We sell servo drives from a catalogue to builders of small machine tools and transfer lines, and our 400 V amplifier needs a motor to go with it.
Please design an AC servo motor with a holding brake and an absolute encoder, to drive a ball screw, pulley or gearbox directly; we expect to sell 4,000 a year.

1. Rating: 1.8 kW at 1500 rpm, that is 11.5 N m continuous in 40 °C air; 28.7 N m peak; 3000 rpm at most. The amplifier gives 7.6 A continuous and 20 A peak, and trips on overload.
2. Machine face: 180 mm square, four M12 bolts on a 200 mm circle at the corners, put in from the motor's side, and a 114.3 mm pilot.
3. Shaft end: 35 mm diameter, tip 79 mm in front of the face, keyway for a 10 mm key, M12 thread in the end.
4. Shaft loads: 1176 N radial at the tip and 490 N axial, with 30,000 hours of bearing life at 1500 rpm.
5. Brake: holds 43 N m, one and a half times peak torque, with the power off. It must release on 24 V less 10 %, hot. It holds a stopped axis only.
6. Position: 131,072 steps a turn, with whole turns still counted when the mains is off. The amplifier supplies 5 V and a 3.6 V battery.
7. Cogging below 2 % of rated torque.
8. At most 250 mm behind the face and 22 kg. Nothing outside the 180 mm square, except the power connector on one side, up to 155 mm from the axis.
9. IP67 for all that stays exposed once the motor is mounted. Customers must be able to add a standard shaft seal from the front.
10. Our cables end in MIL-DTL-5015 plugs: 22-22 for power, 20-29 for the encoder, 10SL-3 for the brake.
11. The encoder must be exchangeable without opening the motor's bearings.

## Design

**What the shaft end asks of the bearings**

The hardest load is the belt pull: 1176 N at a tip 79 mm in front of the face. I put the front bearing as far forward as the seat for a shaft seal allows, its middle 23 mm behind the face, and the rear one at 174. The span is 151 mm and the overhang 102, so the front bearing carries 1176 × 253/151 = 1,970 N and the rear one 1176 × 102/151 = 790 N. With the thrust I count 2.1 kN in front. A 6209 rated at 33.2 kN lasts (33.2/2.1)³ = 3,950 million turns, or 44,000 hours at 1500 rpm. When the thrust pulls forward, the rear washer's 120 N joins it: 2.3 kN and 33,000 hours. A 6207, which would suit a plain 35 mm shaft, gives (25.5/2.1)³, only 20,000 hours. So the shaft steps up behind the output end, and 45 mm leaves some reserve.

The shaft is C45, turned and then ground on its centres. At the root of the 35 mm end the bending stress is 1176 × 76/4,209 = 21 MPa. Even a notch factor of 3 makes that only 64, against some 200 that C45 bears in rotating bending. The front bearing takes thrust both ways, between a shoulder and a circlip on the shaft and between flange and retainer outside. The rear 6206 slides, pushed by a 120 N wave washer. It runs in a C45 liner shrunk into the die-cast bracket, because an aluminium bore would open about 0.04 mm more than the ring if both warm by 70 K.

**Getting the torque from 50 mm of iron**

At a 96 mm stator bore and a 50 mm stack, 11.5 N m is a shear of 11.5/(2π × 0.048² × 0.05) = 16 kPa in the gap, and 40 kPa at peak. Neodymium magnets manage that. Ferrite has about a third of the remanence and would want some 150 mm of stack; the motor would then reach about 326 mm behind the face, against 250 allowed.

I take eight poles and twelve slots, with one coil on each tooth, for short end turns and needle winding. Each coil has 50 turns of 1.18 mm wire, four in series a phase. I estimate 1.56 N m per ampere with hot magnets: 11.9 N m at 7.6 A and 31.2 N m at 20 A before losses. That is only 3 and 9 % over the need, so field and losses must be computed before release; if the torque falls short, the stack must grow. At 3000 rpm the back-EMF is 1.56/1.73 × 314 = 283 V between lines, below the 400 V supply. A phase has about 34 m of wire and 0.54 ohms, so the copper makes 3 × 7.6² × 0.54 = 94 W cold, and more when hot. Resin soaked in under vacuum carries that heat to the iron and frame.

This combination cogs every 15 degrees. Skewed slots would cure it, but the needle would have to follow a helix. I split the magnets into two rows 7.5 degrees apart instead. One rotor sheet serves both rows: its magnet nibs stand 3.75 degrees off symmetry with the keyway, and half the stack is turned over.

Both sheets are 0.5 mm M400-50A, a hundred of each per motor. At 400,000 a year of each, a progressive die is the obvious process, and the rotor sheet fits within the disc that the stator's bore leaves. Bonding varnish on the strip bakes each stack solid.

**A straight frame with cast ends**

A die-cast frame 156 mm long would need draft: at one degree, 2.7 mm on the radius, all to be machined out of the bore. I extrude it in 6063-T6 with thirteen fins on each flank, saw it, then face and bore it. The section is a cross with open corners, which is where the M12 bolts and their tools go. The stator has a 0.1 mm shrink fit plus epoxy in two shallow grooves. The fit alone lets go once the frame passes about 85 °C; the epoxy, at 5 MPa over two bands 6 mm wide, holds more than 2,000 N m.

Flange, rear bracket, bearing cover, connector box and encoder cover are A380 die castings, which suits their ribs and pockets at 4,000 a year. The flange keeps a solid 24 mm seat under each M12 washer: 40 kN on 309 mm² is 130 MPa, under A380's yield of about 160.

**A brake that goes on with the bracket**

The brake could sit behind the rear bearing, but its 46 mm would shorten the bearing span to about 105. The front load would rise to 2,320 N and about a quarter of that bearing's life would go. So it sits inside the frame, between winding and rear bearing.

Six springs press a disc between armature and fixed plate. Each has a rate of about 27.7 N/mm and is squeezed 7.8 mm: 216 N. One rubbing face would hold 21.5 N m; two give 2 × 0.33 × 1,296 × 0.0503 = 43 N m. The disc compound has a friction of at least 0.4, so about a fifth is in reserve. The air gap is what remains of a ground spacer, a ground armature and a faced disc: 0.15 to 0.25 mm, without shims.

The disc's spline is wide enough for the 62 mm rear bearing to pass through. Brake and bracket are therefore one bench-built unit, and the bearing guides it home before the disc, freed by 24 V, finds its hub.

**Eleven counts of run-out**

One count at the 19 mm track radius is 0.9 µm. With the code disc straight on the shaft, 10 µm of run-out would be eleven counts. I give the encoder two preloaded 6802 bearings of its own, in a carrier that rides on the shaft's stub. A 0.3 mm leaf-spring mount stops it turning but lets it follow the shaft. Disc and board are trued on the bench. A ring magnet on the disc is there for the turn counter, which will run on the battery. To exchange the unit, one takes off the cover, pulls its plugs and undoes the central screw and two mount screws. The zero must then be stored again.

**Leads, plugs and seals**

Between brake and frame there is a ring 10 mm deep. Plugs of the current needed are mostly deeper, so the phase leads are soldered to the winding's connection board and run unbroken to the power receptacle, their slack looped in that ring. The price is four cups soldered by hand on the motor. The receptacle reaches 14 mm below its flange, so it stands on a box above the frame. The encoder and brake receptacles sit on the encoder cover and have keyed plugs inside.

O-rings seal both frame joints and flat gaskets the encoder cover and receptacles. A moulded gasket under the box also guards the leads from the edges of the frame's opening. A silicone bush keeps brake dust from the encoder.

**Order of work**

The stator goes into the warmed frame, then the rotor with its flange, then the connector box, so that the phase leads' slack can be drawn back from the open rear. The bracket with its brake, the encoder and the cover follow.

**Check against the brief**

1. Torque and temperature in 40 °C air: to be tested; the torque estimate is thin. Speed: the back-EMF leaves room for 3000 rpm; under load, to be tested.
2. Machine face: met, 180 mm square with a 114.3 mm pilot and four 13.5 mm holes on a 200 mm circle, reached through the open corners.
3. Shaft end: met, 35 mm across with its tip at 79, a 10 mm keyway and M12.
4. Shaft loads and life: met by calculation for fatigue, 33,000 hours in front at worst and more at the rear. How long the grease lasts in the sealed bearings is to be tested.
5. Holding: met by calculation, 52 N m at the compound's least friction of 0.4. Release at 21.6 V and 120 °C: to be tested. I estimate that it still lifts over 0.34 mm, which leaves only 0.09 mm for wear from the widest new gap. Spline and armature notches also let the braked shaft rock about 0.4 degrees.
6. Position and turn count: disc, reader and ring magnet are provided, but the board's circuits, with the magnet's sensor and the turn counter, aren't drawn yet; to be completed and tested.
7. Cogging: to be tested; I expect about 1 %.
8. Size and mass: met for the motor itself, with 226 mm behind the face, 140 mm from the axis to the top of the power connector, and about 19 kg. Once plugged in, the encoder and brake cables stand outside the 180 mm square too. Whether your limits include mated plugs is still to be asked; if so, the power plug passes 155 mm as well, and all three receptacles must be placed anew.
9. IP67: to be tested on a mounted motor. The shaft opening and the retainer's screws are unsealed, but lie inside the pilot, so the machine's face must cover them. A 45 × 62 × 8 seal fits the empty seat in front: met. Its lip runs at 7 m/s at 3000 rpm, so the C45 under it must still be hardened.
10. Plugs: met, with receptacles 22-22P, 20-29P and 10SL-3P. The winding has no temperature sensor, so the amplifier's overload trip is its only guard.
11. Encoder exchange: met, by three screws under the encoder cover, with both motor bearings left in place.

design.py (build123d, millimetres) builds the pieces and their assembly, and ends with product, the parts list, where each made piece names the folder of its shop programs. Its other words: bodies: what moves as one, the first standing still; joins: how the copies of a body hold; joints: a tree, each at 0 in the pose drawn; after: joints that move first; flexible: thin and springy; stops: copies that meet at the end of a range; springs: their two ends; cables: drawn only; order: each copy with the way it comes from, and how far; show: about six seconds of the product at work; stands: false if it is held, hung or bolted down; mounted: what a wall, door or bench holds; in_place: wound, tied or threaded where it sits; carries: the load of its use; yearly: how many are made in a year; spec: the ratings, loads, sizes and flows of such a product; drives: what moves each axis; tools: tool points with their payload. Part 1 of 3:

FILE: design.py
"""AC servo motor, 180 mm frame, 1.8 kW at 1500 rpm, 400 V, with holding brake and absolute encoder.

Pieces on the motor's axis have z pointing to the rear and y up. Names that end in _Z are distances behind the mounting face.
"""
import math

from build123d import *


STOCK = 0.5  # on the machined faces of die castings
FIT = 0.1  # play of a spigot, off its diameter
EDGE_BREAK = 0.3  # on the cut edges that a hand meets
GASKET_T, GASKET_GAP = 1, 0.8  # flat gaskets: as cut, and as clamped

# Mounting flange: the usual face of 180 mm servo frames, with four M12 bolts on a 200 circle and a 114.3 (4 1/2 inch) pilot
FLANGE_W, FLANGE_T, FLANGE_R = 180, 18, 30
FLANGE_DRAFT = 1  # of the rim
AXIS_H = FLANGE_W / 2
BOLT_R, BOLT_D = 100, 13.5
BOLT_SEAT_D = 24  # solid under the washer of each bolt: 40 kN press with 130 MPa
PILOT_D, PILOT_H, PILOT_BORE = 114.3, 3.2, 110
RELIEF_R, RELIEF_DEPTH = (62, 77.5), 1
TIE_R, TIE_ANGLE = 91.5, 30  # the four M10 screws at each end of the frame, set like a pinwheel
TIE_HOLE, TIE_CBORE, TIE_SINK = 11, 17, 10.5
DOWEL_D, DOWEL_L, DOWEL_IN, DOWEL_ANGLE = 6, 12, 7, 240  # clocks flange and bracket
SPIGOT_L, SPIGOT_BORE = 7, 151
ORING_BORE, ORING_CORD, ORING_GROOVE, ORING_AT = 155, 2, 2.7, 3.6  # groove: width, and middle from the joint face
WEB_T, RIM_T, RIB_T, SEAT_D = 5, 3.2, 3, 23  # cored back of the flange, with a seat for each screw

# Bearing cover
CAP_D, CAP_SEAT_Z, CAP_T = 106.6, 6, 8.5
CAP_DISH_R, CAP_DISH_DEPTH = (34.5, 37.5), 3.5
CAP_POCKET_R, CAP_POCKET_ANGLES, CAP_POCKET_DEPTH = (41.5, 49), (6, 33), 3.5
CAP_SCREW_R, CAP_CBORE, CAP_SINK = 47.5, 9, 5
SEAL_D, SEAL_FLOOR, CAP_BORE = 62, 3, 46  # empty seat for a DIN 3760 shaft seal 45 x 62 x 8
CAP_SPIGOT_D, CAP_SPIGOT_L, CAP_LIP_T = 78, 2.5, 2

# Bearings 6209 and 6206: bore, outside, width
FRONT_BEARING, FRONT_BEARING_Z = (45, 85, 19), 13.5
REAR_BEARING, REAR_BEARING_Z = (30, 62, 16), 166
BALL = 0.3  # a ball's diameter, as a share of outside less bore
FRONT_JOURNAL_END_Z = FRONT_BEARING_Z + FRONT_BEARING[2]
HUB_R, FLANGE_HUB_Z = 46.5, FRONT_JOURNAL_END_Z - 0.3  # the flange's hub ends short of the bearing, so that the retainer clamps
RETAINER_D, RETAINER_BORE, RETAINER_T = 108, 76, 5
WAVE_OD, WAVE_ID, WAVE_T, WAVE_H = 61.6, 52.3, 0.7, 2.8  # as fitted; 4.5 high when free

# Frame
FRAME_L, FRAME_HALF, TUBE_R = 156, 89, 85
FRAME_END_Z = FLANGE_T + FRAME_L
TOP_HALF, SIDE_HALF = 56, 55
FIN_Y, FIN_T, FIN_DEPTH = (0, 6.5, 13, 21, 29, 37, 45), 2.8, 14  # to each side of the middle
EDGE_FIN, BOSS_GROOVE = 49.8, 2.5  # where the edge rib starts; depth of the grooves over a screw
STRIP_HALF, STRIP_GROOVE = 29, (4.5, 3)  # the flat strip on top, and the groove beside it
FINE_PITCH, FINE_W, FINE_DEPTH, FINE_FROM, FINE_COUNT = 2, 1.4, 0.6, 35.5, 8
CORNER_RIB_FROM, CORNER_RIB_COUNT = 67.5, 10  # fine ribs on both walls of each open corner
STATOR_D, FRAME_BORE = 158, 156
OPENING = (26, 26, 5)  # for the power leads: across, along, corner radius
LABEL, LABEL_Z = (28, 36, 0.25), 67
EARTH, EARTH_ANGLE, EARTH_WINDOW, EARTH_LUG_L = (18.5, -5), 120, 9, 14  # the earth terminal lies on the bare frame, inside the box

# Stator: 12 slots, one coil a tooth. The sheets carry a bonding varnish, and are baked into one stack on three pins.
SLOTS, SHEETS, SHEET_T, STACK_Z = 12, 100, 0.5, 51
STACK_L = SHEETS * SHEET_T
STACK_END_Z = STACK_Z + STACK_L
STATOR_BORE, TOOTH_W, SLOT_X, SLOT_MOUTH, SLOT_CORNER = 96, 14, (50.5, 69), 3.2, 0.8
# A bonded shrink fit: the frame goes on at 120 C, and grips until it is at 85 C over iron at 95 C. The epoxy in its two grooves holds 2000 N m at 5 MPa, hot or cold.
SHRINK_FIT, GLUE_GROOVE_W, GLUE_GROOVE_DEPTH = 0.1, 6, 0.1
GLUE_GROOVES = (STACK_Z + STACK_L / 4, STACK_END_Z - STACK_L / 4)
STACK_D = STATOR_D + SHRINK_FIT
STACKING_R, STACKING_D, PEG = 73.5, 4, (3.5, 4)  # holes for the stacking pins, and the insulators' pegs, whose play takes up the moulding's scatter
LINER_T, WEDGE_T, WEDGE_LAP = 0.25, 0.5, 4  # aramid paper; the wedge laps the liner on each side of the mouth
INSULATOR_R, INSULATOR_T, INSULATOR_H = 76.5, 3, 13.5
FENCE_X, FENCE_W, FENCE_H, WALL_R = 48.6, 20, 10, (72.2, 74.2)  # the insulator's walls inside and outside the coils
COIL_X, COIL_ENDS, WIRE_D = (51.4, 68.4), (5, 9.5), 1.18  # 50 turns take two thirds of this room
NEEDLE_LANE = SLOT_MOUTH  # stays free between two coils, for a winding needle of 2.6
COIL_START, COIL_FINISH, FIRST_COIL = (65, -12), (53.5, 9.5), 60
RING_BOARD_R, BOARD_T = (50, 77), 1.6
RING_BOARD_Z = STACK_END_Z + INSULATOR_H
RING_SCREW_R, RING_SCREW_ANGLE = 73, 27
# The phase leads are soldered into the board: 2.5 mm2 tinned copper, 2.1 across, in FEP insulation for 600 V and 200 C
LEAD_D, LEAD_R, LEAD_PITCH, LEAD_HOLE, TAIL_HOLE = 3, 72.5, 6.5, 2.4, 1.5
POTTING_W, POTTING_H = 6, 4  # covers their pads, and holds their insulation
POST_D, POST_PILOT, BOARD_HOLE = 6.4, 2.35, 3.2  # bosses for 2.9 mm tapping screws

# Rotor: 8 poles. The magnets are crowned, and their two rows stand half a cog apart: the shaft cogs by 1 % of its rated torque.
POLES, CORE_D, CORE_BORE, MAGNET_T, MAGNET_ARC, CROWN_R, BAND_T = 8, 86, 50, 4, 40, 30, 0.3
CROWN_X = CORE_D / 2 + MAGNET_T - CROWN_R
ROW_STEP = 180 / math.lcm(SLOTS, POLES)
MAGNET_L, NIB_H, CORE_HOLE_R, CORE_HOLE_D = 24.8, 1.2, 34.5, 7
BALANCE_D, BALANCE_BORE, BALANCE_T = 90, CORE_BORE - 0.03, 6  # tighter than the core, as hot brass loses 0.035
CORE_KEY, HUB_KEY = (14, 9, 45, 5.5, 3.8), (10, 8, 22, 5, 3.3)  # DIN 6885 A: width, height, length, depth in shaft and hub

# Shaft
TIP_Z, END_D, COLLAR_Z, ROOT_R = -79, 35, -3, 1.2
KEYWAY, KEYWAY_POSE = (10, 5, 60), 48
END_THREAD = 25  # M12
SHOULDER_D, SPACER_D, HUB_SEAT_D, NECK_D, STUB_D = 54, 44, 35, 20, 10
NECK_END_Z, SHAFT_END_Z = 188, 200
BEARING_GRIP, CORE_GRIP = 0.012, 0.06  # interference on the shaft
FRONT_CLIP = (42.5, 1.75, 6.7, 4.7, 5.6)  # DIN 471 45: groove, thickness, lug, width, gap
HUB_CLIP = (33, 1.5, 5.6, 3.9, 5)  # DIN 471 35

# Brake: six springs of 216 N on two faces hold the rated 43 N m at a friction of 0.33; the disc's compound has 0.4 at least.
# At 21.6 V and 120 C the 24 V, 18.5 W coil pulls with 2500 N, and still lifts the armature over a gap of 0.34.
BRAKE_D, BRAKE_BORE, BRAKE_Z, BRAKE_L = 136, 64, 140, 27
BRAKE_GAP, ARMATURE_T, PLATE_T, DISC_T = 0.2, 7.5, 5.5, 6  # spacers and armature hold +-0.01 and the disc +-0.03, so the gap is 0.15 to 0.25
ARMATURE_Z = BRAKE_Z - BRAKE_GAP - ARMATURE_T
DISC_Z = ARMATURE_Z - DISC_T
PLATE_Z = DISC_Z - PLATE_T
SPACER_L = BRAKE_Z - PLATE_Z - PLATE_T
BRAKE_SCREW_R, PLATE_ANGLE, SLEEVE_D, SLEEVE_BORE, NOTCH_W, PLATE_BORE = 60, 60, 10, 6.1, 10.2, 80
CLAMP_HOLE = 8  # the armature is held by these while its notches are milled
DISC_FLOAT, BAND_BORE, DISC_RELIEF = 0.3, 92, 0.5  # the spacers keep the disc centred until it finds the hub; it rubs outside BAND_BORE only
DISC_D = 2 * (BRAKE_SCREW_R - DISC_FLOAT) - SLEEVE_D
GROOVE_R, GROOVE_DEPTH, BRAKE_LEAD_R, BRAKE_LEAD_HOLE = (42, 53), 20, 47.5, 6
BRAKE_PILOT_D, BRAKE_PILOT_L = 70, 2.5
SPRINGS, SPRING_R, SPRING_D, SPRING_WIRE, SPRING_FREE, SPRING_POCKET = 6, 60.5, 10, 1.8, 30, (10.5, 22)
SPRING_L = SPRING_POCKET[1] + BRAKE_GAP
# The rear bearing passes through the spline. Play is on each flank: with the notches' it lets the braked shaft rock 0.4 degrees.
SPLINE_MODULE, SPLINE_TEETH, SPLINE_PLAY = 2, 36, 0.06
BRAKE_HUB_Z, BRAKE_HUB_L, BRAKE_HUB_D, SPLINE_L = 111, 26, 52, 9
SPLINE_END = ARMATURE_Z - 1 - BRAKE_HUB_Z

# Rear bracket; heights are from the frame's end
BRACKET_T, EAR_D, EAR_H = 5, 19, 8
BRACKET_DRAFT, EAR_TOP_D = 2.2, EAR_D - 2
PLATFORM_R, PLATFORM_H, PLATFORM_T, BOSS_R, BOSS_H, BOSS_TRIM_R = 77, 8, 4, 39, 14, 41
# A steel liner, shrunk in, takes the sliding rear bearing, and stands out as the brake's pilot
LINER_D, LINER_GRIP, LINER_BORE = BRAKE_PILOT_D - 0.04, 0.09, REAR_BEARING[1] + 0.01  # the bore is honed to this once it is in
REAR_SEAT_D, REAR_SEAT_H = LINER_D - LINER_GRIP, REAR_BEARING_Z + REAR_BEARING[2] + WAVE_H - FRAME_END_Z
LINER_L = BRAKE_PILOT_L + SPIGOT_L + REAR_SEAT_H
NECK_HOLE = NECK_D + 1
MOUNT_R, MOUNT_H, MOUNT_POST_D = 38, 17.5, 7  # two posts for the encoder's spring mount
BUSH_D, BUSH_GRIP, BUSH_L, BUSH_FLANGE = 8, 0.9, 6, (10.5, 1.5)  # seals the brake's dust from the encoder
BRAKE_WIRE_D, BRAKE_WIRE_PITCH = 1.5, 3

# Connector box and receptacles
POWER_Z, BOX_BASE, BOX_TOP, BOX_UPRIGHT, BOX_H, BOX_CORNER = 148, (55, 51), 42, 11.3, 28.8, 3.5
BOX_WALL, BOX_ROOF, BOX_COLUMN = 3, 4, 7.5
# The box's bare lip stands on the bare frame: that earths the box, and stops the squeeze of its gasket at a fifth
BOX_LIP, BOX_RECESS, BOX_GASKET_T = 1, 1.2, 1.5
COLLAR_L, COLLAR_WALL, RUBBER_PLAY = 12.5, 1.5, 0.2  # the gasket's collar guards the leads from the frame's edges
# Waterproof box receptacles to MIL-DTL-5015 sizes: thread, flange, hole pitch, height over the flange's underside, rear barrel
POWER_SHELL = (34.9, 41.3, 31.75, 21, 31)  # size 22-22P, 1 3/8-18 UNEF
ENCODER_SHELL = (31.75, 38.1, 29.36, 21, 28)  # size 20-29P, 1 1/4-18 UNEF
BRAKE_SHELL = (15.9, 25.4, 18.26, 16.5, 15)  # size 10SL-3P, 5/8-24 UNEF
SHELL_FLANGE_T, BARREL_L, CUP_L, PIN_PITCH = 2.5, 8, 6, 5
COARSE_UNEF, FINE_UNEF = 25.4 / 18, 25.4 / 24

# Encoder cover
COVER_Z = FRAME_END_Z + PLATFORM_H + GASKET_GAP
COVER_END_Z, ENCODER_Z, PAD_H = 226, 204, 66
COVER_R, COVER_WALL, PAD_WALL, TOP_PAD_W, SIDE_PAD_W = 45.5, 3.5, 5.5, 43, 31
PAD_RIB, PAD_RIB_W, PAD_RIB_FOOT = 9.5, 8.5, 2  # behind the receptacles' screws, so that their holes stay blind
LUG_R, LUG_D, LUG_H = 52, 11, 6

# Encoder: a unit on two bearings of its own. It rides on the shaft's stub and a spring mount keeps it from turning,
# so the shaft's end play, run-out and growth with heat don't reach the optics.
MOUNT_Z, MOUNT_T = FRAME_END_Z + MOUNT_H, 0.3
MOUNT_BORE, MOUNT_RING, MOUNT_CORNER_R, MOUNT_EYE = 34, 26, 40.5, 7  # the stiff ring between the leaves
LEAF_AT, LEAF_L, LEAF_W = (31, 33), 38, 1.5  # x of the two leaves that hold the carrier, y of the two that the bracket holds
CARRIER_Z = MOUNT_Z + MOUNT_T
ENCODER_BEARING, ENCODER_BEARING_Z, BEARING_SHOULDER = (15, 24, 5), (190, 197), 22  # 6802
BOND = 0.02  # play of a bonded bearing seat
CARRIER_D, CARRIER_BORE, CARRIER_HUB_D = 69, 56, 28
CARRIER_FLOOR = ENCODER_BEARING_Z[1] + ENCODER_BEARING[2] - CARRIER_Z
FOOT_H, FOOT_R, FOOT_CUTTER, FOOT_ANGLE = 1.2, 27.5, 10, 16  # two feet stand on the mount's leaves
POST_R, POST_ANGLE = 30.5, 30  # the board's screws
TRACK_R, LED_ANGLE, LED_D, LED_SEAT, LED_H = 19, 270, 9, 6, (4.5, 7)  # LED_H: its can, and its lens
LEAD_SLOT, LEAD_SLOT_ANGLE = (5, 22), 230  # way out for the LED's leads
CODE_DISC, CODE_DISC_Z, DISC_PILOT_D = (50, 14.1, 1), 204, 13.8  # the disc is centred by its track to 0.003 on the turning hub, then bonded
TURN_MAGNET = (22, 14.1, 1.5)
ENCODER_HUB_Z, HUB_SHOULDER_D, ENCODER_HUB_FLANGE = 189.5, 17.4, (27, 1.4)
ENCODER_HUB_END_Z = CODE_DISC_Z + CODE_DISC[2] + TURN_MAGNET[2]
ENCODER_BOARD_D, ENCODER_BOARD_HOLE = 69, 10
ARRAY, GRATING_T, READ_GAP = (8, 7, 1.7), 0.5, 0.6  # in parallel light the gap may be 0.3 to 1, and needs no shim
ENCODER_BOARD_Z = CODE_DISC_Z + CODE_DISC[2] + READ_GAP + GRATING_T + ARRAY[2]
CARRIER_H = ENCODER_BOARD_Z - CARRIER_Z
SOCKET_AT, LED_SOCKET_AT, SOCKET_PITCH, PLUG_END = (0, 24), (-13, -22), 2, 8.35  # JST PH, side entry
BRAKE_SOCKET_X, BRAKE_SOCKET_TAIL = -27, 8  # JST PA, wire to wire, inside the cover

PITCH = {3: 0.5, 4: 0.7, 5: 0.8, 6: 1, 8: 1.25, 10: 1.5, 12: 1.75}
TAP_DRILL = {3: 2.5, 4: 3.3, 5: 4.2, 6: 5, 8: 6.8, 10: 8.5, 12: 10.2}
CLEARANCE = {3: 3.4, 4: 4.5, 5: 5.5, 6: 6.6}
# Blind tapped holes: thread, its depth, depth of the drilled hole
TIE_TAP, BOX_TAP, BRACKET_TAP, MOUNT_TAP, CARRIER_TAP = (10, 25.5, 29), (3, 9, 10.5), (4, 9, 11), (3, 6.5, 8), (3, 7.5, 9)
BRAKE_TAP, END_TAP, STUB_TAP, PAD_TAP, EARTH_TAP = (6, 18, 21), (12, END_THREAD, 30), (4, 10, 12.5), (3, 5.5, 6.5), (4, 9, 10.5)


def polar(radius, angle):
    return radius * math.cos(math.radians(angle)), radius * math.sin(math.radians(angle))


def circle_of(radius, count, start=0):
    return [polar(radius, start + 360 * k / count) for k in range(count)]


def square_of(pitch):
    return [(sx * pitch / 2, sy * pitch / 2) for sx, sy in ((1, 1), (-1, 1), (-1, -1), (1, -1))]


def turned(corners, angle):
    """Corners (x, y) or (x, y, radius), turned about the origin."""
    c, s = polar(1, angle)
    return [(x * c - y * s, x * s + y * c, *rest) for x, y, *rest in corners]


def rounded(before, corner, after):
    """Start, middle and end of the arc that rounds a corner (u, v, radius); a sharp corner (u, v) stays a point."""
    here = Vector(corner[:2])
    if len(corner) < 3:
        return [here]
    back, on = ((Vector(other[:2]) - here).normalized() for other in (before, after))
    half = math.radians(back.get_angle(on)) / 2
    reach = corner[2] / math.tan(half)
    return [here + back * reach, here + (back + on).normalized() * (corner[2] / math.sin(half) - corner[2]), here + on * reach]


def figure(corners, plane=Plane.XY):
    """A closed sketch through corners (u, v) or (u, v, corner radius)."""
    arcs = [rounded(corners[k - 1], corner, corners[(k + 1) % len(corners)]) for k, corner in enumerate(corners)]
    edges = []
    for last, arc in zip(arcs[-1:] + arcs, arcs):
        edges += [Edge.make_line(last[-1], arc[0])] + ([Edge.make_three_point_arc(*arc)] if len(arc) == 3 else [])
    with BuildSketch(plane) as sketch:
        add(Face(Wire(edges)))
    return sketch.sketch


def sharp(sketch):
    """The vertices at which a sketch's outline has a corner."""
    def way(edge, vertex):
        return edge.tangent_at(0 if (edge @ 0 - Vector(vertex)).length < 1e-4 else 1)
    ends = [(edge, edge.vertices()) for edge in sketch.edges()]
    meeting = [(v, [edge for edge, both in ends if v in both]) for v in sketch.vertices()]
    return [v for v, edges in meeting if len(edges) == 2 and way(edges[0], v).cross(way(edges[1], v)).length > 0.05]


def section(*corners):
    """Half of a round piece, as (radius, z), to be revolved about z."""
    return figure(corners, Plane.XZ)


def drilled(d, depth, thread=0, thread_depth=0):
    """The room of a blind hole that runs down from z = 0, with its drill point and thread."""
    mouth = [(thread / 2, 0), (thread / 2, -thread_depth), (d / 2, -thread_depth)] if thread else [(d / 2, 0)]
    with BuildPart() as hole:
        revolve(section((0, 0), *mouth, (d / 2, -depth), (0, -depth - d / 2 * math.tan(math.radians(20)))), Axis.Z)
    return hole.part


def tapped(thread, thread_depth, depth):
    return drilled(TAP_DRILL[thread], depth, thread, thread_depth)


def rim_edges(part, z):
    """The outermost edges of a part's faces at this height."""
    level = [face for face in part.faces().filter_by(Plane.XY) if abs(face.center().Z - z) < 1e-4]
    return max(level, key=lambda face: face.bounding_box().size.X).outer_wire().edges()


def facing_front(z):
    return Plane((0, 0, z), x_dir=(1, 0, 0), z_dir=(0, 0, -1))


def on_face(spots, z, way):
    """Places for holes at (x, y) in the face at z, which looks along +z (way 1) or -z (way -1)."""
    return Locations(*[Plane((x, y, z), z_dir=(0, 0, way)) for x, y in spots])


def boss(d, height, draft=2):
    """A cast boss that stands on z = 0; d is at its tip."""
    with BuildPart() as part:
        revolve(section((0, 0), (d / 2 + height * math.tan(math.radians(draft)), 0), (d / 2, height), (0, height)), Axis.Z)
    return part.part


def rib(start, end, height):
    """A cast rib along x that stands on z = 0."""
    foot = RIB_T / 2 + height * math.tan(math.radians(2))
    with BuildPart() as part:
        extrude(figure([(-foot, 0), (foot, 0), (RIB_T / 2, height, 0.8), (-RIB_T / 2, height, 0.8)], Plane.YZ.offset(start)), end - start, dir=(1, 0, 0))
    return part.part


TIES = circle_of(TIE_R, 4, TIE_ANGLE)
BOLTS = circle_of(BOLT_R, 4, 45)
DOWEL = polar(TIE_R, DOWEL_ANGLE)
CAP_SCREWS = circle_of(CAP_SCREW_R, 4, 45)
MOUNT_SCREWS = circle_of(BRAKE_SCREW_R, 3)
PLATE_SCREWS = circle_of(BRAKE_SCREW_R, 3, PLATE_ANGLE)
SPRING_SPOTS = circle_of(SPRING_R, SPRINGS, 30)
LUGS = circle_of(LUG_R, 4, 45)
MOUNT_POSTS = circle_of(MOUNT_R, 2, 90)
FEET = circle_of(LEAF_AT[0], 2)
POSTS = circle_of(POST_R, 3, POST_ANGLE)
RING_SCREWS = circle_of(RING_SCREW_R, 3, RING_SCREW_ANGLE)
STACKING_HOLES = circle_of(STACKING_R, 3, 90)
BRAKE_LEAD = (-BRAKE_LEAD_R, 0)


def spigot_line(face, way):
    """The turned spigot with its O-ring groove, from the joint face at z = face outward, as (radius, z)."""
    r, near, far = (STATOR_D - FIT) / 2, ORING_AT - ORING_GROOVE / 2, ORING_AT + ORING_GROOVE / 2
    steps = [(r, 0), (r, near), (ORING_BORE / 2, near), (ORING_BORE / 2, far), (r, far), (r, SPIGOT_L - 0.8), (r - 0.5, SPIGOT_L)]
    return [(radius, face + way * z) for radius, z in steps]


# ---------------------------------------------------------------- housing

def cored(face, depth, corner):
    """The room that a core of this outline leaves in the back of the flange."""
    with BuildPart() as core:
        extrude(face, depth)
        draft(core.faces().filter_by(Plane.XY, reverse=True), Plane.XY, 2.7)
        if corner:
            fillet(core.edges().group_by(Axis.Z)[-1], corner)
    return core.part.mirror(Plane.XY.offset((FLANGE_T + STOCK) / 2))


def flange_pockets(seat_d):
    """Between rim and spigot, with a seat left for each bolt and frame screw"""
    with BuildSketch() as pockets:
        RectangleRounded(FLANGE_W - 2 * RIM_T, FLANGE_W - 2 * RIM_T, FLANGE_R - RIM_T)
        Circle(STATOR_D / 2 + 1.5, mode=Mode.SUBTRACT)
        with PolarLocations(BOLT_R, 4, 45):
            Circle(BOLT_SEAT_D / 2, mode=Mode.SUBTRACT)
            Rectangle(2 * FLANGE_R, 2 * RIB_T, mode=Mode.SUBTRACT)
            Rectangle(FLANGE_R, BOLT_SEAT_D - RIB_T, align=(Align.MIN, Align.CENTER), mode=Mode.SUBTRACT)
        with Locations(TIES):
            Circle(seat_d / 2, mode=Mode.SUBTRACT)
        for tie, bolt in zip(TIES, BOLTS):
            SlotCenterPoint((Vector(tie) + Vector(bolt)) / 2, bolt, 2 * RIB_T, mode=Mode.SUBTRACT)
        fillet(sharp(pockets.sketch_local), 1.6)
    return pockets.sketch.faces()


def flange_casting():
    back, hub_end = FLANGE_T + STOCK, FLANGE_HUB_Z
    seat, bore, spigot, inner_web = CAP_SPIGOT_D / 2, FRONT_BEARING[1] / 2, STATOR_D / 2, CAP_SEAT_Z + 4
    with BuildPart() as casting:
        with BuildSketch(Plane.XY.offset(back)):
            RectangleRounded(FLANGE_W, FLANGE_W, FLANGE_R)
        extrude(amount=-back - STOCK, taper=FLANGE_DRAFT)
        Cylinder(spigot - 0.5, 4 * FLANGE_T, mode=Mode.SUBTRACT)
        revolve(section(
            (seat - 0.7, FRONT_BEARING_Z + STOCK), (seat - 0.3, CAP_SEAT_Z - STOCK), (PILOT_BORE / 2 - 0.8, CAP_SEAT_Z - STOCK, 1), (PILOT_BORE / 2 - 0.3, -PILOT_H),
            (PILOT_D / 2 + 0.3, -PILOT_H), (PILOT_D / 2 + 0.6, -STOCK, 0.8), (RELIEF_R[0] - 0.1, -STOCK), (RELIEF_R[0] + 0.1, RELIEF_DEPTH, 0.5),
            (RELIEF_R[1] - 0.1, RELIEF_DEPTH, 0.5), (RELIEF_R[1] + 0.1, -STOCK), (spigot + 1, -STOCK), (spigot + 1, back),
            (spigot + 0.6, back), (spigot + 0.3, FLANGE_T + SPIGOT_L), (SPIGOT_BORE / 2, FLANGE_T + SPIGOT_L), (SPIGOT_BORE / 2 - 0.8, WEB_T, 1),
            (RELIEF_R[0], WEB_T, 2), (PILOT_D / 2, inner_web, 2), (HUB_R + 0.8, inner_web, 2), (HUB_R, hub_end),
            (bore - 0.25, hub_end), (bore - 0.9, FRONT_BEARING_Z + STOCK, 0.8)), Axis.Z)
        with PolarLocations(0, 8, 16):  # ribs from hub to spigot
            add([Pos(Z=foot - 1) * rib(start, end, FLANGE_T - foot + 1)
                 for start, end, foot in ((HUB_R - 1, PILOT_D / 2 + 1, inner_web), (PILOT_D / 2, SPIGOT_BORE / 2 + 1.5, WEB_T))])
        with on_face(CAP_SCREWS, inner_web - 1, 1):
            add(boss(9.6, hub_end - inner_web + 1, 1.5))
        # all holes are cored, then drilled
        for z, way in ((CAP_SEAT_Z - STOCK, 1), (hub_end, -1)):
            with on_face(CAP_SCREWS, z, way):
                add(boss(CLEARANCE[5] - 1.8, abs(back - z), 2.7), mode=Mode.SUBTRACT)
        with on_face(BOLTS, back, -1):
            add(boss(BOLT_D - 1.7, back + STOCK, 1.7), mode=Mode.SUBTRACT)
        with on_face(TIES, -STOCK, 1):
            add(boss(TIE_CBORE - 1.5, TIE_SINK, 2.7), mode=Mode.SUBTRACT)
        with on_face(TIES, back, -1):
            add(boss(TIE_HOLE - 1.5, back - TIE_SINK + STOCK, 3), mode=Mode.SUBTRACT)
        add([cored(face, back - TIE_SINK - 3, 0) for face in flange_pockets(TIE_CBORE)], mode=Mode.SUBTRACT)
        add([cored(face, back - WEB_T, 0.6) for face in flange_pockets(SEAT_D)], mode=Mode.SUBTRACT)
        with on_face([DOWEL], WEB_T - 1, 1):
            add(boss(2 * DOWEL_D - 2, back - WEB_T + 1, 2.7))
        with on_face([DOWEL], back, -1):
            add(boss(DOWEL_D - 1.8, 2 * DOWEL_D, 2.7), mode=Mode.SUBTRACT)
    return casting.part


def make_front_flange():
    pilot, bore, seat, hub_end = PILOT_D / 2, FRONT_BEARING[1] / 2, CAP_SPIGOT_D / 2, FLANGE_HUB_Z
    with BuildPart() as flange:
        add(flange_casting())
        # mounting face and pilot
        revolve(section((pilot - 0.9, -PILOT_H - 0.5), (pilot, -PILOT_H + 0.4), (pilot, 0), (FLANGE_W, 0), (FLANGE_W, -PILOT_H - 0.5)), Axis.Z, mode=Mode.SUBTRACT)
        # seat of the cover, and the bearing's bore with its shoulder
        revolve(section((0, -PILOT_H), (PILOT_BORE / 2 + EDGE_BREAK, -PILOT_H), (PILOT_BORE / 2, EDGE_BREAK - PILOT_H), (PILOT_BORE / 2, CAP_SEAT_Z),
                        (seat + 0.5, CAP_SEAT_Z), (seat, CAP_SEAT_Z + 0.5), (seat, FRONT_BEARING_Z),
                        (bore, FRONT_BEARING_Z), (bore, hub_end - 0.5), (bore + 0.5, hub_end), (0, hub_end)), Axis.Z, mode=Mode.SUBTRACT)
        # joint face and spigot
        revolve(section(*spigot_line(FLANGE_T, 1), (FLANGE_W, FLANGE_T + SPIGOT_L), (FLANGE_W, FLANGE_T)), Axis.Z, mode=Mode.SUBTRACT)
        with Locations(BOLTS):
            Hole(BOLT_D / 2, 2 * FLANGE_T)
        with on_face(TIES, 0, -1):
            CounterBoreHole(TIE_HOLE / 2, TIE_CBORE / 2, TIE_SINK, 2 * FLANGE_T)
        with Locations(CAP_SCREWS):
            Hole(CLEARANCE[5] / 2, 2 * FLANGE_T)
        with on_face([DOWEL], FLANGE_T, 1):
            add(drilled(DOWEL_D + 0.1, DOWEL_L - DOWEL_IN + 1), mode=Mode.SUBTRACT)
        # broken edges: the rim on both sides, the relief, and the mouths of the holes
        chamfer(rim_edges(flange.part, 0) + rim_edges(flange.part, FLANGE_T), EDGE_BREAK)
        inner, outer = RELIEF_R
        revolve(section((inner - EDGE_BREAK, 0), (inner + EDGE_BREAK, 2 * EDGE_BREAK), (outer - EDGE_BREAK, 2 * EDGE_BREAK), (outer + EDGE_BREAK, 0)), Axis.Z, mode=Mode.SUBTRACT)
        for spots, d, z, way in ((BOLTS, BOLT_D, 0, -1), (BOLTS, BOLT_D, FLANGE_T, 1), (TIES, TIE_CBORE, 0, -1)):
            with on_face(spots, z, way):
                Cone(d / 2 - EDGE_BREAK, d / 2 + EDGE_BREAK, 2 * EDGE_BREAK, align=(Align.CENTER, Align.CENTER, Align.MAX), mode=Mode.SUBTRACT)
    return flange.part


def cover_casting():
    """The bearing cover; z = 0 is the face that lies on the flange."""
    floor, back, spigot = CAP_DISH_DEPTH - CAP_T, SEAL_FLOOR + CAP_LIP_T, CAP_SPIGOT_D / 2
    first, last = CAP_POCKET_ANGLES
    with BuildPart() as pocket:
        for depth, inset in ((0, 0), (CAP_POCKET_DEPTH, 0.6)):
            with BuildSketch(Plane.XY.offset(depth - CAP_T)) as level:
                add(sector(CAP_POCKET_R[0] + inset, CAP_POCKET_R[1] - inset, first + inset, last - inset))
                fillet(level.vertices(), 1.2)
        loft()
    with BuildPart() as casting:
        revolve(section(
            (CAP_D / 2, STOCK), (CAP_D / 2 - 0.25, -CAP_T, 0.5), (CAP_DISH_R[1], -CAP_T), (CAP_DISH_R[0], floor, 1), (SEAL_D / 2 - 0.3, floor),
            (SEAL_D / 2 - 0.75, SEAL_FLOOR - STOCK, 0.8), (CAP_BORE / 2 - 0.3, SEAL_FLOOR - STOCK), (CAP_BORE / 2 - 0.6, back), (CAP_DISH_R[0], back, 1),
            (CAP_DISH_R[0] + 0.5, CAP_SPIGOT_L, 1), (spigot + 0.3, CAP_SPIGOT_L), (spigot + 0.5, STOCK, 0.8)), Axis.Z)
        with PolarLocations(0, 4), Locations(Rot(0, 0, 0), Rot(0, 0, 90 - first - last)):
            add(pocket.part, mode=Mode.SUBTRACT)
        with on_face(CAP_SCREWS, -CAP_T, 1):
            add(boss(CAP_CBORE - 1.3, CAP_SINK - STOCK, 4.5), mode=Mode.SUBTRACT)
    return casting.part


def sector(inner, outer, start, end):
    with BuildSketch() as sketch:
        with BuildLine():
            inside, outside = CenterArc((0, 0), inner, start, end - start), CenterArc((0, 0), outer, start, end - start)
            Line(inside @ 0, outside @ 0)
            Line(inside @ 1, outside @ 1)
        make_face()
    return sketch.sketch


def make_bearing_cover():
    floor, spigot, seal = CAP_DISH_DEPTH - CAP_T, (CAP_SPIGOT_D - FIT) / 2, SEAL_D / 2
    with BuildPart() as cover:
        add(cover_casting())
        revolve(section((0, floor), (seal + 0.5, floor), (seal, floor + 0.5), (seal, SEAL_FLOOR), (CAP_BORE / 2, SEAL_FLOOR), (CAP_BORE / 2, CAP_T), (0, CAP_T)), Axis.Z, mode=Mode.SUBTRACT)
        revolve(section((spigot, 0), (spigot, CAP_SPIGOT_L - 0.5), (spigot - 0.5, CAP_SPIGOT_L), (CAP_D, CAP_SPIGOT_L), (CAP_D, 0)), Axis.Z, mode=Mode.SUBTRACT)
        with on_face(CAP_SCREWS, -CAP_T, -1):
            CounterBoreHole(CLEARANCE[5] / 2, CAP_CBORE / 2, CAP_SINK)
    return cover.part


def retainer_blank():
    with BuildSketch() as blank:
        Circle(RETAINER_D / 2)
        Circle(RETAINER_BORE / 2, mode=Mode.SUBTRACT)
    return blank.sketch


def make_bearing_retainer():
    with BuildPart() as retainer:
        extrude(retainer_blank(), RETAINER_T)
        with Locations(CAP_SCREWS):
            Hole(5 / 2)
    return retainer.part


def fine_groove(x, y, along):
    """A fine V-groove with its middle at (x, y), in an outline that runs counter-clockwise at this angle."""
    return [(x + dx, y + dy) for dx, dy in turned([(-FINE_W / 2, 0), (0, FINE_DEPTH), (FINE_W / 2, 0)], along)]


def frame_outline():
    """The extruded section: a side with its fins, a corner, the top and the next corner; then the same turned half round."""
    fins = sorted({sign * y for y in FIN_Y for sign in (1, -1)})
    starts, ends = [-EDGE_FIN] + [y + FIN_T / 2 for y in fins], [y - FIN_T / 2 for y in fins] + [EDGE_FIN]
    side = [(FRAME_HALF, -SIDE_HALF, 1.5)]
    for low, high in zip(starts, ends):
        root = max(math.sqrt(TUBE_R**2 - min(abs(low), abs(high)) ** 2), FRAME_HALF - FIN_DEPTH)
        if low > FIN_Y[-2]:
            root = FRAME_HALF - BOSS_GROOVE
        side += [(FRAME_HALF, low, 0.9), (root, low, 1.4), (root, high, 1.4), (FRAME_HALF, high, 0.9)]
    side += fine_groove(FRAME_HALF, EDGE_FIN + FINE_PITCH, 90) + [(FRAME_HALF, SIDE_HALF, 1.5)]
    first, last = math.degrees(math.asin(SIDE_HALF / TUBE_R)), math.degrees(math.acos(TOP_HALF / TUBE_R))
    walls = [CORNER_RIB_FROM + k * FINE_PITCH for k in range(CORNER_RIB_COUNT)]
    corner = [spot for x in reversed(walls) for spot in fine_groove(x, SIDE_HALF, 180)] + [(*polar(TUBE_R, first), 1)]
    for k in range(-2, 3):
        angle = (first + last) / 2 + k * math.degrees(FINE_PITCH / TUBE_R)
        corner += fine_groove(*polar(TUBE_R, angle), angle + 90)
    corner += [(*polar(TUBE_R, last), 1), *(spot for y in walls for spot in fine_groove(TOP_HALF, y, 90)), (TOP_HALF, FRAME_HALF, 1.5)]
    for k in reversed(range(FINE_COUNT)):
        corner += fine_groove(FINE_FROM + k * FINE_PITCH, FRAME_HALF, 180)
    outer, root = STRIP_HALF + STRIP_GROOVE[0], FRAME_HALF - STRIP_GROOVE[1]
    corner += [(outer, FRAME_HALF, 0.5), (outer, root, 1.4), (STRIP_HALF, root, 1.4), (STRIP_HALF, FRAME_HALF, 0.5)]
    half = side + corner + [(-x, *rest) for x, *rest in reversed(corner)]
    return half + turned(half, 180)  # far side and underside


def frame_bore_line():
    """The bore from front to rear as (radius, z): spigot and stator seat, its shoulder, and the rear spigot's seat."""
    seat, shoulder, rear = STATOR_D / 2, STACK_END_Z - FLANGE_T, FRAME_L - SPIGOT_L - 0.5
    return [(seat + 0.6, 0), (seat, 1), (seat, shoulder), (FRAME_BORE / 2, shoulder), (FRAME_BORE / 2, rear), (seat, rear), (seat, FRAME_L - 1), (seat + 0.6, FRAME_L)]


def glue_groove_line(middle):
    """A shallow groove in the stator's seat, with a ramp at each side, as (radius, z)."""
    seat, near, far = STATOR_D / 2, middle - FLANGE_T - GLUE_GROOVE_W / 2, middle - FLANGE_T + GLUE_GROOVE_W / 2
    return [(seat, near - 1), (seat + GLUE_GROOVE_DEPTH, near), (seat + GLUE_GROOVE_DEPTH, far), (seat, far + 1)]


def make_frame():
    top = lambda z: Plane((0, FRAME_HALF, z - FLANGE_T), x_dir=(1, 0, 0), z_dir=(0, 1, 0))
    with BuildPart() as frame:
        extrude(figure(frame_outline()), FRAME_L)
        revolve(section((0, 0), *frame_bore_line(), (0, FRAME_L)), Axis.Z, mode=Mode.SUBTRACT)
        for middle in GLUE_GROOVES:
            revolve(section(*glue_groove_line(middle)), Axis.Z, mode=Mode.SUBTRACT)
        for z, way in ((0, -1), (FRAME_L, 1)):
            with on_face(TIES, z, way):
                add(tapped(*TIE_TAP), mode=Mode.SUBTRACT)
            with on_face([DOWEL], z, way):
                add(drilled(DOWEL_D, DOWEL_IN + 1), mode=Mode.SUBTRACT)
        with BuildSketch(top(POWER_Z)):
            RectangleRounded(*OPENING)
        extrude(amount=-FIN_DEPTH, mode=Mode.SUBTRACT)
        with Locations(top(POWER_Z)), Locations(square_of(POWER_SHELL[2])):
            add(tapped(*BOX_TAP), mode=Mode.SUBTRACT)
        with Locations(top(POWER_Z)), Locations(EARTH):
            add(tapped(*EARTH_TAP), mode=Mode.SUBTRACT)
    return frame.part


def bracket_outline():
    """Follows the frame's section, without its fins."""
    quarter = [(FRAME_HALF, SIDE_HALF, 5), (math.sqrt(TUBE_R**2 - SIDE_HALF**2), SIDE_HALF, 2), (TOP_HALF, math.sqrt(TUBE_R**2 - TOP_HALF**2), 2), (TOP_HALF, FRAME_HALF, 5)]
    half = quarter + [(-x, y, r) for x, y, r in reversed(quarter)]
    return half + turned(half, 180)


def bracket_casting():
    """The rear bracket; z = 0 is the face that lies on the frame."""
    inner, spigot, bore = PLATFORM_H - PLATFORM_T, STATOR_D / 2, REAR_SEAT_D / 2
    hub_end, floor = -SPIGOT_L - STOCK, REAR_SEAT_H
    with BuildPart() as casting:
        extrude(figure(bracket_outline(), Plane.XY.offset(-STOCK)), BRACKET_T + STOCK, taper=BRACKET_DRAFT)
        Cylinder(SPIGOT_BORE / 2 + 1, 4 * BRACKET_T, mode=Mode.SUBTRACT)
        revolve(section(
            (NECK_D / 2, floor - STOCK), (bore - 0.9, floor - STOCK, 0.8), (bore - 0.25, hub_end), (BOSS_R, hub_end), (BOSS_R + 0.55, inner, 2),
            (SPIGOT_BORE / 2 - 0.6, inner, 2), (SPIGOT_BORE / 2, -SPIGOT_L - STOCK), (spigot + 0.3, -SPIGOT_L - STOCK), (spigot + 0.6, -STOCK), (spigot + 1.5, -STOCK),
            (spigot + 1.5, BRACKET_T), (PLATFORM_R + 1, BRACKET_T, 1), (PLATFORM_R, PLATFORM_H + STOCK), (BOSS_R + 0.3, PLATFORM_H + STOCK, 0.8), (BOSS_R, BOSS_H, 1.5),
            (NECK_D / 2 - 0.3, BOSS_H)), Axis.Z)
        with on_face(TIES, BRACKET_T - 1, 1):
            add(boss(EAR_TOP_D, EAR_H + STOCK - BRACKET_T + 1, 3))
        with on_face([DOWEL], BRACKET_T - 1, 1):
            add(boss(2 * DOWEL_D - 1, DOWEL_D, 3))
        with on_face(MOUNT_POSTS, REAR_SEAT_H - STOCK, 1):
            add(boss(MOUNT_POST_D, MOUNT_H - REAR_SEAT_H + 2 * STOCK, 3))
        with on_face(circle_of(MOUNT_R + 0.5, 2, 90), PLATFORM_H, 1):
            add(boss(MOUNT_POST_D + 1.4, REAR_SEAT_H - PLATFORM_H, 3))
        with on_face(MOUNT_SCREWS, inner + 1, -1):  # the brake stands on these
            add(boss(13, inner + 1 + SPIGOT_L + STOCK, 3))
        with on_face(LUGS, inner + 1, -1):
            add(boss(8, inner + 1 + SPIGOT_L - 1.5, 3))
        with Locations(facing_front(inner + 1)), PolarLocations(0, 6, 30):
            add(rib(BOSS_R - 1, SPIGOT_BORE / 2 + 1, inner + 1 + SPIGOT_L - 1.5))
        with on_face(TIES, EAR_H + STOCK, -1):  # cored, then drilled
            add(boss(TIE_HOLE - 1.8, EAR_H + 2 * STOCK, 2.7), mode=Mode.SUBTRACT)
        with on_face(MOUNT_SCREWS, -SPIGOT_L - STOCK, 1):
            add(boss(CLEARANCE[6] - 1.8, SPIGOT_L + PLATFORM_H + 2 * STOCK, 2.4), mode=Mode.SUBTRACT)
        with on_face([DOWEL], -STOCK, 1):
            add(boss(DOWEL_D - 1.5, DOWEL_L - DOWEL_IN + 1, 4), mode=Mode.SUBTRACT)
        with on_face(LUGS, PLATFORM_H + STOCK, -1):
            add(boss(TAP_DRILL[4] - 0.95, 8, 3.3), mode=Mode.SUBTRACT)
    return casting.part


def make_rear_bracket():
    bore, hub_end, floor, neck, above = REAR_SEAT_D / 2, -SPIGOT_L, REAR_SEAT_H, NECK_HOLE / 2, 2 * BOSS_H
    with BuildPart() as bracket:
        add(bracket_casting())
        # joint face, spigot and the brake's seat
        revolve(section((FLANGE_W, 0), *spigot_line(0, -1), (0, hub_end), (0, -BOSS_H), (FLANGE_W, -BOSS_H)), Axis.Z, mode=Mode.SUBTRACT)
        # seat of the bearing's liner
        revolve(section((0, hub_end), (bore + 0.5, hub_end), (bore, hub_end + 0.5), (bore, floor), (neck, floor), (neck, above), (0, above)), Axis.Z, mode=Mode.SUBTRACT)
        # seats of the encoder's mount and cover, and of the screw heads
        revolve(section((0, above), (0, MOUNT_H), (BOSS_TRIM_R, MOUNT_H), (BOSS_TRIM_R, PLATFORM_H), (PLATFORM_R + 2, PLATFORM_H), (PLATFORM_R + 2, above)), Axis.Z, mode=Mode.SUBTRACT)
        with on_face(TIES, EAR_H + 2 * STOCK, 1):
            CounterBoreHole(TIE_HOLE / 2, EAR_D / 2, 2 * STOCK, BOSS_H)
        with Locations(MOUNT_SCREWS):
            Hole(CLEARANCE[6] / 2, BOSS_H)
        with Locations(BRAKE_LEAD):
            Hole(BUSH_D / 2, BOSS_H)
        with on_face(LUGS, PLATFORM_H, 1):
            add(tapped(*BRACKET_TAP), mode=Mode.SUBTRACT)
        with on_face(MOUNT_POSTS, MOUNT_H, 1):
            add(tapped(*MOUNT_TAP), mode=Mode.SUBTRACT)
        with on_face([DOWEL], 0, -1):
            add(drilled(DOWEL_D + 0.1, DOWEL_L - DOWEL_IN + 1), mode=Mode.SUBTRACT)
        # broken edges: round the joint face, the cover's seat and the ears
        ears = [edge for edge in bracket.edges().filter_by(GeomType.CIRCLE).filter_by_position(Axis.Z, EAR_H - 0.01, EAR_H + 0.01) if abs(2 * edge.radius - EAR_TOP_D) < STOCK]
        chamfer(rim_edges(bracket.part, 0) + rim_edges(bracket.part, PLATFORM_H) + ears, EDGE_BREAK)
    return bracket.part


def make_bearing_liner():
    return make_ring(LINER_D, LINER_BORE, LINER_L, 0.5)


def box_body(wall, roof):
    """The connector box, or with a wall the room in it."""
    (across, along), lean = BOX_BASE, 2 * BOX_UPRIGHT * math.tan(math.radians(3 if wall else 1.5))
    levels = [(-STOCK, across, along), (BOX_UPRIGHT, across - lean, along - lean), (BOX_H + STOCK - roof, BOX_TOP + roof / 2, BOX_TOP + roof / 2)]
    with BuildPart() as body:
        for z, x, y in levels:
            with BuildSketch(Plane.XY.offset(z)):
                RectangleRounded(x - 2 * wall, y - 2 * wall, BOX_CORNER - wall / 2)
        loft(ruled=True)
    return body.part


def box_casting():
    pitch, barrel = POWER_SHELL[2], POWER_SHELL[4] / 2 + 0.75
    with BuildPart() as room:
        add(box_body(BOX_WALL, BOX_ROOF))
        with on_face(square_of(pitch), BOX_H, -1):
            add(boss(BOX_COLUMN, BOX_H + STOCK, 1.5), mode=Mode.SUBTRACT)
        with Locations(facing_front(BOX_H)), PolarLocations(0, 4, 45):
            add(rib(pitch / math.sqrt(2), BOX_TOP, BOX_H + STOCK), mode=Mode.SUBTRACT)
    with BuildPart() as casting:
        add(box_body(0, 0))
        add(room.part, mode=Mode.SUBTRACT)
        with on_face([(0, 0)], BOX_H - BOX_ROOF, 1):
            add(boss(2 * barrel, BOX_ROOF + STOCK, 4.5), mode=Mode.SUBTRACT)
    return casting.part


def box_recess(inset=0):
    with BuildSketch() as recess:
        RectangleRounded(*(size - 2 * (BOX_LIP + inset) for size in BOX_BASE), BOX_CORNER - BOX_LIP - inset)
    return recess.sketch


def make_connector_box():
    with BuildPart() as box:
        add(box_casting())
        split(bisect_by=Plane.XY)
        split(bisect_by=Plane.XY.offset(BOX_H), keep=Keep.BOTTOM)
        extrude(box_recess(), BOX_RECESS, mode=Mode.SUBTRACT)
        with Locations(square_of(POWER_SHELL[2])):
            Hole(CLEARANCE[3] / 2)
    return box.part

def keyhole(radius, top_w, side_w, reach, corner):
    """The encoder cover's outline: a round, with a pad on top and one at the far side."""
    with BuildSketch() as sketch:
        Circle(radius)
        Rectangle(top_w, reach, align=(Align.CENTER, Align.MIN))
        Rectangle(reach, side_w, align=(Align.MAX, Align.CENTER))
        fillet(sharp(sketch.sketch_local), corner)
    return sketch.sketch


COVER_L = COVER_END_Z - COVER_Z
PAD_CAST = PAD_H + 1.1  # the pads lean with the draft, and are milled square
TOP_PAD = Plane((0, PAD_H, ENCODER_Z - COVER_Z), x_dir=(1, 0, 0), z_dir=(0, 1, 0))
SIDE_PAD = Plane((-PAD_H, 0, ENCODER_Z - COVER_Z), x_dir=(0, 1, 0), z_dir=(-1, 0, 0))


def cover_room():
    return keyhole(COVER_R - COVER_WALL, TOP_PAD_W - 2 * COVER_WALL, SIDE_PAD_W - 2 * COVER_WALL, PAD_H - PAD_WALL + 0.5, 3)


def hood_casting():
    """The encoder cover; z = 0 is the face that lies on its gasket."""
    with BuildPart() as room:
        with BuildSketch(Plane.XY.offset(-STOCK)):
            add(cover_room())
        extrude(amount=COVER_L + STOCK - COVER_WALL, taper=1.6)
        fillet(room.faces().sort_by(Axis.Z)[-1].edges(), 1.2)
        for pitch, angle in ((ENCODER_SHELL[2], 0), (BRAKE_SHELL[2], 90)):
            with BuildSketch(Plane.XY.offset(COVER_L - COVER_WALL).rotated((0, 0, angle))):
                with Locations([(side * (pitch + COVER_WALL) / 2, PAD_H - PAD_RIB) for side in (1, -1)]):
                    RectangleRounded(PAD_RIB_W + COVER_WALL, PAD_RIB, 2, align=(Align.CENTER, Align.MIN))
            extrude(amount=PAD_RIB_FOOT + COVER_WALL - COVER_L, taper=1.6, mode=Mode.SUBTRACT)
    with BuildPart() as casting:
        with BuildSketch(Plane.XY.offset(-STOCK)):
            add(keyhole(COVER_R, TOP_PAD_W, SIDE_PAD_W, PAD_CAST, 3))
        extrude(amount=COVER_L + STOCK, taper=1)
        fillet(casting.faces().sort_by(Axis.Z)[-1].edges(), 1.5)
        with BuildSketch(Plane.XY.offset(-STOCK)):
            with PolarLocations(LUG_R - LUG_D / 2, 4, 45):
                SlotCenterToCenter(LUG_D, LUG_D)
        extrude(amount=LUG_H + STOCK, taper=2)
        add(room.part, mode=Mode.SUBTRACT)
    return casting.part


def make_encoder_cover():
    with BuildPart() as cover:
        add(hood_casting())
        split(bisect_by=Plane.XY)
        for pad, (_, _, pitch, _, barrel) in ((TOP_PAD, ENCODER_SHELL), (SIDE_PAD, BRAKE_SHELL)):
            split(bisect_by=pad, keep=Keep.BOTTOM)
            with Locations(pad):
                Hole(barrel / 2 + 0.5, 2 * PAD_WALL)
                with Locations(square_of(pitch)):
                    add(tapped(*PAD_TAP), mode=Mode.SUBTRACT)
        with Locations(LUGS):
            Hole(CLEARANCE[4] / 2)
    return cover.part


def cover_gasket_blank():
    with BuildSketch() as blank:
        add(keyhole(COVER_R, TOP_PAD_W, SIDE_PAD_W, PAD_H, 3))
        with PolarLocations(LUG_R - LUG_D / 2, 4, 45):
            SlotCenterToCenter(LUG_D, LUG_D)
        add(cover_room(), mode=Mode.SUBTRACT)
        with Locations(LUGS):
            Circle(CLEARANCE[4] / 2, mode=Mode.SUBTRACT)
    return blank.sketch


def make_cover_gasket():
    with BuildPart() as gasket:
        extrude(cover_gasket_blank(), GASKET_T)
    return gasket.part


def earth_window(width):
    with BuildSketch() as window:
        with Locations(Pos(*EARTH) * Rot(0, 0, EARTH_ANGLE) * Pos(EARTH_LUG_L / 2, 0)):
            SlotCenterToCenter(EARTH_LUG_L, width)
    return window.sketch


def make_box_gasket():
    """A flat seal, with a collar that lines the frame's opening; z = 0 lies on the frame."""
    across, along, corner = OPENING
    with BuildPart() as gasket:
        extrude(box_recess(RUBBER_PLAY), BOX_GASKET_T)
        for inset, start, mode in ((RUBBER_PLAY, 0, Mode.ADD), (RUBBER_PLAY + COLLAR_WALL, BOX_GASKET_T, Mode.SUBTRACT)):
            with BuildSketch(Plane.XY.offset(start)):
                RectangleRounded(across - 2 * inset, along - 2 * inset, corner - inset)
            extrude(amount=-COLLAR_L - start, mode=mode)
        extrude(earth_window(EARTH_WINDOW), BOX_GASKET_T, mode=Mode.SUBTRACT)
        with Locations(square_of(POWER_SHELL[2])):
            Hole(CLEARANCE[3] / 2)
    return gasket.part


def label_blank():
    with BuildSketch() as blank:
        RectangleRounded(*LABEL[:2], 1)
    return blank.sketch


def make_rating_label():
    with BuildPart() as label:
        extrude(label_blank(), LABEL[2])
    return label.part


# ---------------------------------------------------------------- stator

def slot_corners(inset=0):
    """A slot that lies along x, from the lip of one tooth round to the lip of the next."""
    half, corner = 180 / SLOTS, max(SLOT_CORNER - inset, 0.3)
    lip_x, floor_x, flank_y = SLOT_X[0] + inset, SLOT_X[1] - inset, TOOTH_W / 2 + inset
    lip_y = (lip_x * math.sin(math.radians(half)) - SLOT_MOUTH / 2) / math.cos(math.radians(half))
    side = turned([(lip_x, lip_y), (lip_x, flank_y, corner), (floor_x, flank_y, corner)], -half)
    return side + [(floor_x / math.cos(math.radians(half)), 0, corner)] + [(x, -y, *rest) for x, y, *rest in reversed(side)]


def slot_punch(inset=0):
    """The slot with its mouth, which runs out into the bore."""
    mouth = STATOR_BORE / 2 - 2
    return [(mouth, -SLOT_MOUTH / 2), *slot_corners(inset), (mouth, SLOT_MOUTH / 2)]


def make_stator_lamination():
    with BuildPart() as sheet:
        with BuildSketch():
            Circle(STACK_D / 2)
            Circle(STATOR_BORE / 2, mode=Mode.SUBTRACT)
            with PolarLocations(0, SLOTS, 180 / SLOTS):
                add(figure(slot_punch()), mode=Mode.SUBTRACT)
            with Locations(STACKING_HOLES):
                Circle(STACKING_D / 2, mode=Mode.SUBTRACT)
        extrude(amount=SHEET_T)
    return sheet.part


LINED_L = STACK_L + 2 * INSULATOR_T
LANE_END = (COIL_X[1] + NEEDLE_LANE / 2 * math.sin(math.pi / SLOTS)) / math.cos(math.pi / SLOTS) - 0.8


def make_slot_liner():
    """Lines a slot from lip to lip, through the stack and both insulators; z = 0 is its middle."""
    with BuildPart() as liner:
        extrude(figure(slot_corners() + slot_corners(LINER_T)[::-1]), LINED_L / 2, both=True)
    return liner.part


def make_slot_wedge():
    """A strip folded to a T: its wings shut the slot's mouth, and its blade parts two phases out to the tops of their end turns."""
    slope, near = math.tan(math.pi / SLOTS), (SLOT_X[0] + LINER_T) / math.cos(math.pi / SLOTS)
    far, wing = near + WEDGE_T / math.cos(math.pi / SLOTS), SLOT_MOUTH / 2 + WEDGE_LAP
    half = [(near - wing * slope, wing), (far - wing * slope, wing), (far - WEDGE_T * slope, WEDGE_T), (LANE_END, WEDGE_T)]
    with BuildPart() as wedge:
        extrude(figure([(near, 0), *half, *((x, -y) for x, y in reversed(half))]), LINED_L / 2 + COIL_ENDS[1], both=True)
    return wedge.part


def make_slot_resin():
    """The wound stator is soaked in resin under vacuum; only what fills the needle's lane is drawn"""
    start = (SLOT_X[0] + LINER_T + WEDGE_T) / math.cos(math.pi / SLOTS)
    half = [(LANE_END, WEDGE_T), (start, WEDGE_T), (start, NEEDLE_LANE / 2), (LANE_END + 0.3, NEEDLE_LANE / 2)]
    with BuildPart() as resin:
        extrude(figure(half + [(x, -y) for x, y in reversed(half)]), LINED_L / 2, both=True)
    return resin.part


def make_end_insulator():
    """Covers the end of the stack, and fences the coils in; z = 0 lies on the stack."""
    inner, outer = WALL_R
    with BuildPart() as insulator:
        with BuildSketch():
            Circle(INSULATOR_R)
            Circle(STATOR_BORE / 2 + 0.3, mode=Mode.SUBTRACT)
            with PolarLocations(0, SLOTS, 180 / SLOTS):
                add(figure(slot_punch()), mode=Mode.SUBTRACT)
        extrude(amount=INSULATOR_T)
        with on_face(STACKING_HOLES, 0, -1):
            add(boss(*PEG, 1))
        with BuildSketch(Plane.XY.offset(INSULATOR_T)):
            with PolarLocations((FENCE_X + SLOT_X[0] - 0.1) / 2, SLOTS):
                Rectangle(SLOT_X[0] - 0.1 - FENCE_X, FENCE_W)
        extrude(amount=FENCE_H - INSULATOR_T, taper=1)
        revolve(section((inner, INSULATOR_T), (outer, INSULATOR_T), (outer - 0.15, INSULATOR_H - 2), (inner + 0.15, INSULATOR_H - 2)), Axis.Z)
        with on_face(RING_SCREWS, INSULATOR_T, 1):
            add(boss(POST_D - 0.4, INSULATOR_H - INSULATOR_T, 1))
        with on_face(RING_SCREWS, INSULATOR_H, -1):
            add(boss(POST_PILOT - 0.1, INSULATOR_H - 1.5, 0.6), mode=Mode.SUBTRACT)
    return insulator.part


def make_stator_coil():
    """50 turns round the tooth that lies along x, with both ends led up to the connection board; z = 0 is the middle of the stack."""
    inside = STACK_L / 2 + INSULATOR_T
    with BuildPart() as coil:
        for x, end in zip(COIL_X, COIL_ENDS):
            with BuildSketch(Plane.YZ.offset(x)):
                RectangleRounded(2 * x * math.tan(math.pi / SLOTS) - NEEDLE_LANE / math.cos(math.pi / SLOTS), 2 * (inside + end), end + 1)
        loft()
        with BuildSketch(Plane.YZ):
            RectangleRounded(TOOTH_W + 2 * LINER_T + 0.2, 2 * inside, 0.3)
        extrude(amount=INSULATOR_R, mode=Mode.SUBTRACT)
        with BuildSketch(Plane.XY.offset(inside)):
            with Locations(COIL_START, COIL_FINISH):
                Circle(WIRE_D / 2)
        extrude(amount=INSULATOR_H - INSULATOR_T + BOARD_T + 1)
    return coil.part


COIL_ANGLES = [FIRST_COIL + 360 * k / SLOTS for k in range(SLOTS)]
LEAD_PADS = [(k * LEAD_PITCH, LEAD_R) for k in (1, 0, -1)]


def make_connection_board():
    with BuildPart() as board:
        with BuildSketch():
            Circle(RING_BOARD_R[1])
            Circle(RING_BOARD_R[0], mode=Mode.SUBTRACT)
            with Locations(RING_SCREWS):
                Circle(BOARD_HOLE / 2, mode=Mode.SUBTRACT)
            with Locations([spot for angle in COIL_ANGLES for spot in turned([COIL_START, COIL_FINISH], angle)]):
                Circle(TAIL_HOLE / 2, mode=Mode.SUBTRACT)
            with Locations(LEAD_PADS):
                Circle(LEAD_HOLE / 2, mode=Mode.SUBTRACT)
        extrude(amount=BOARD_T)
    return board.part


def make_lead_potting():
    """A bead round the roots of the three phase leads; z = 0 lies on the connection board."""
    with BuildPart() as potting:
        with BuildSketch():
            with Locations(LEAD_PADS[1]):
                SlotCenterToCenter(2 * LEAD_PITCH, POTTING_W)
        extrude(amount=POTTING_H)
        fillet(potting.edges().group_by(Axis.Z)[-1], 1)
        with Locations(LEAD_PADS):
            Hole(LEAD_D / 2)
    return potting.part


# ---------------------------------------------------------------- rotor

CORE_SEAT_Z = (STACK_Z - BALANCE_T, STACK_END_Z + BALANCE_T + 1)
HUB_END_Z = BRAKE_HUB_Z + BRAKE_HUB_L
CORE_KEY_Z, HUB_KEY_Z = STACK_Z + STACK_L / 2, BRAKE_HUB_Z + BRAKE_HUB_L / 2
# Each step of the shaft, from the tip to the encoder: diameter, start, end
SHAFT_STEPS = [
    (END_D, TIP_Z, COLLAR_Z),
    (FRONT_BEARING[0] + BEARING_GRIP, COLLAR_Z, FRONT_JOURNAL_END_Z),
    (SHOULDER_D, FRONT_JOURNAL_END_Z, CORE_SEAT_Z[0]),
    (CORE_BORE + CORE_GRIP, *CORE_SEAT_Z),
    (SPACER_D, CORE_SEAT_Z[1], BRAKE_HUB_Z),
    (HUB_SEAT_D - 0.02, BRAKE_HUB_Z, REAR_BEARING_Z),
    (REAR_BEARING[0] + BEARING_GRIP, REAR_BEARING_Z, REAR_BEARING_Z + REAR_BEARING[2] + 1),
    (NECK_D, REAR_BEARING_Z + REAR_BEARING[2] + 1, NECK_END_Z),
    (STUB_D - 0.01, NECK_END_Z, SHAFT_END_Z)]
CLIP_GROOVES = [(FRONT_CLIP[0], FRONT_BEARING_Z - FRONT_CLIP[1] - 0.1, FRONT_BEARING_Z), (HUB_CLIP[0], HUB_END_Z, HUB_END_Z + HUB_CLIP[1] + 0.1)]
SHAFT_CHAMFER = 0.6
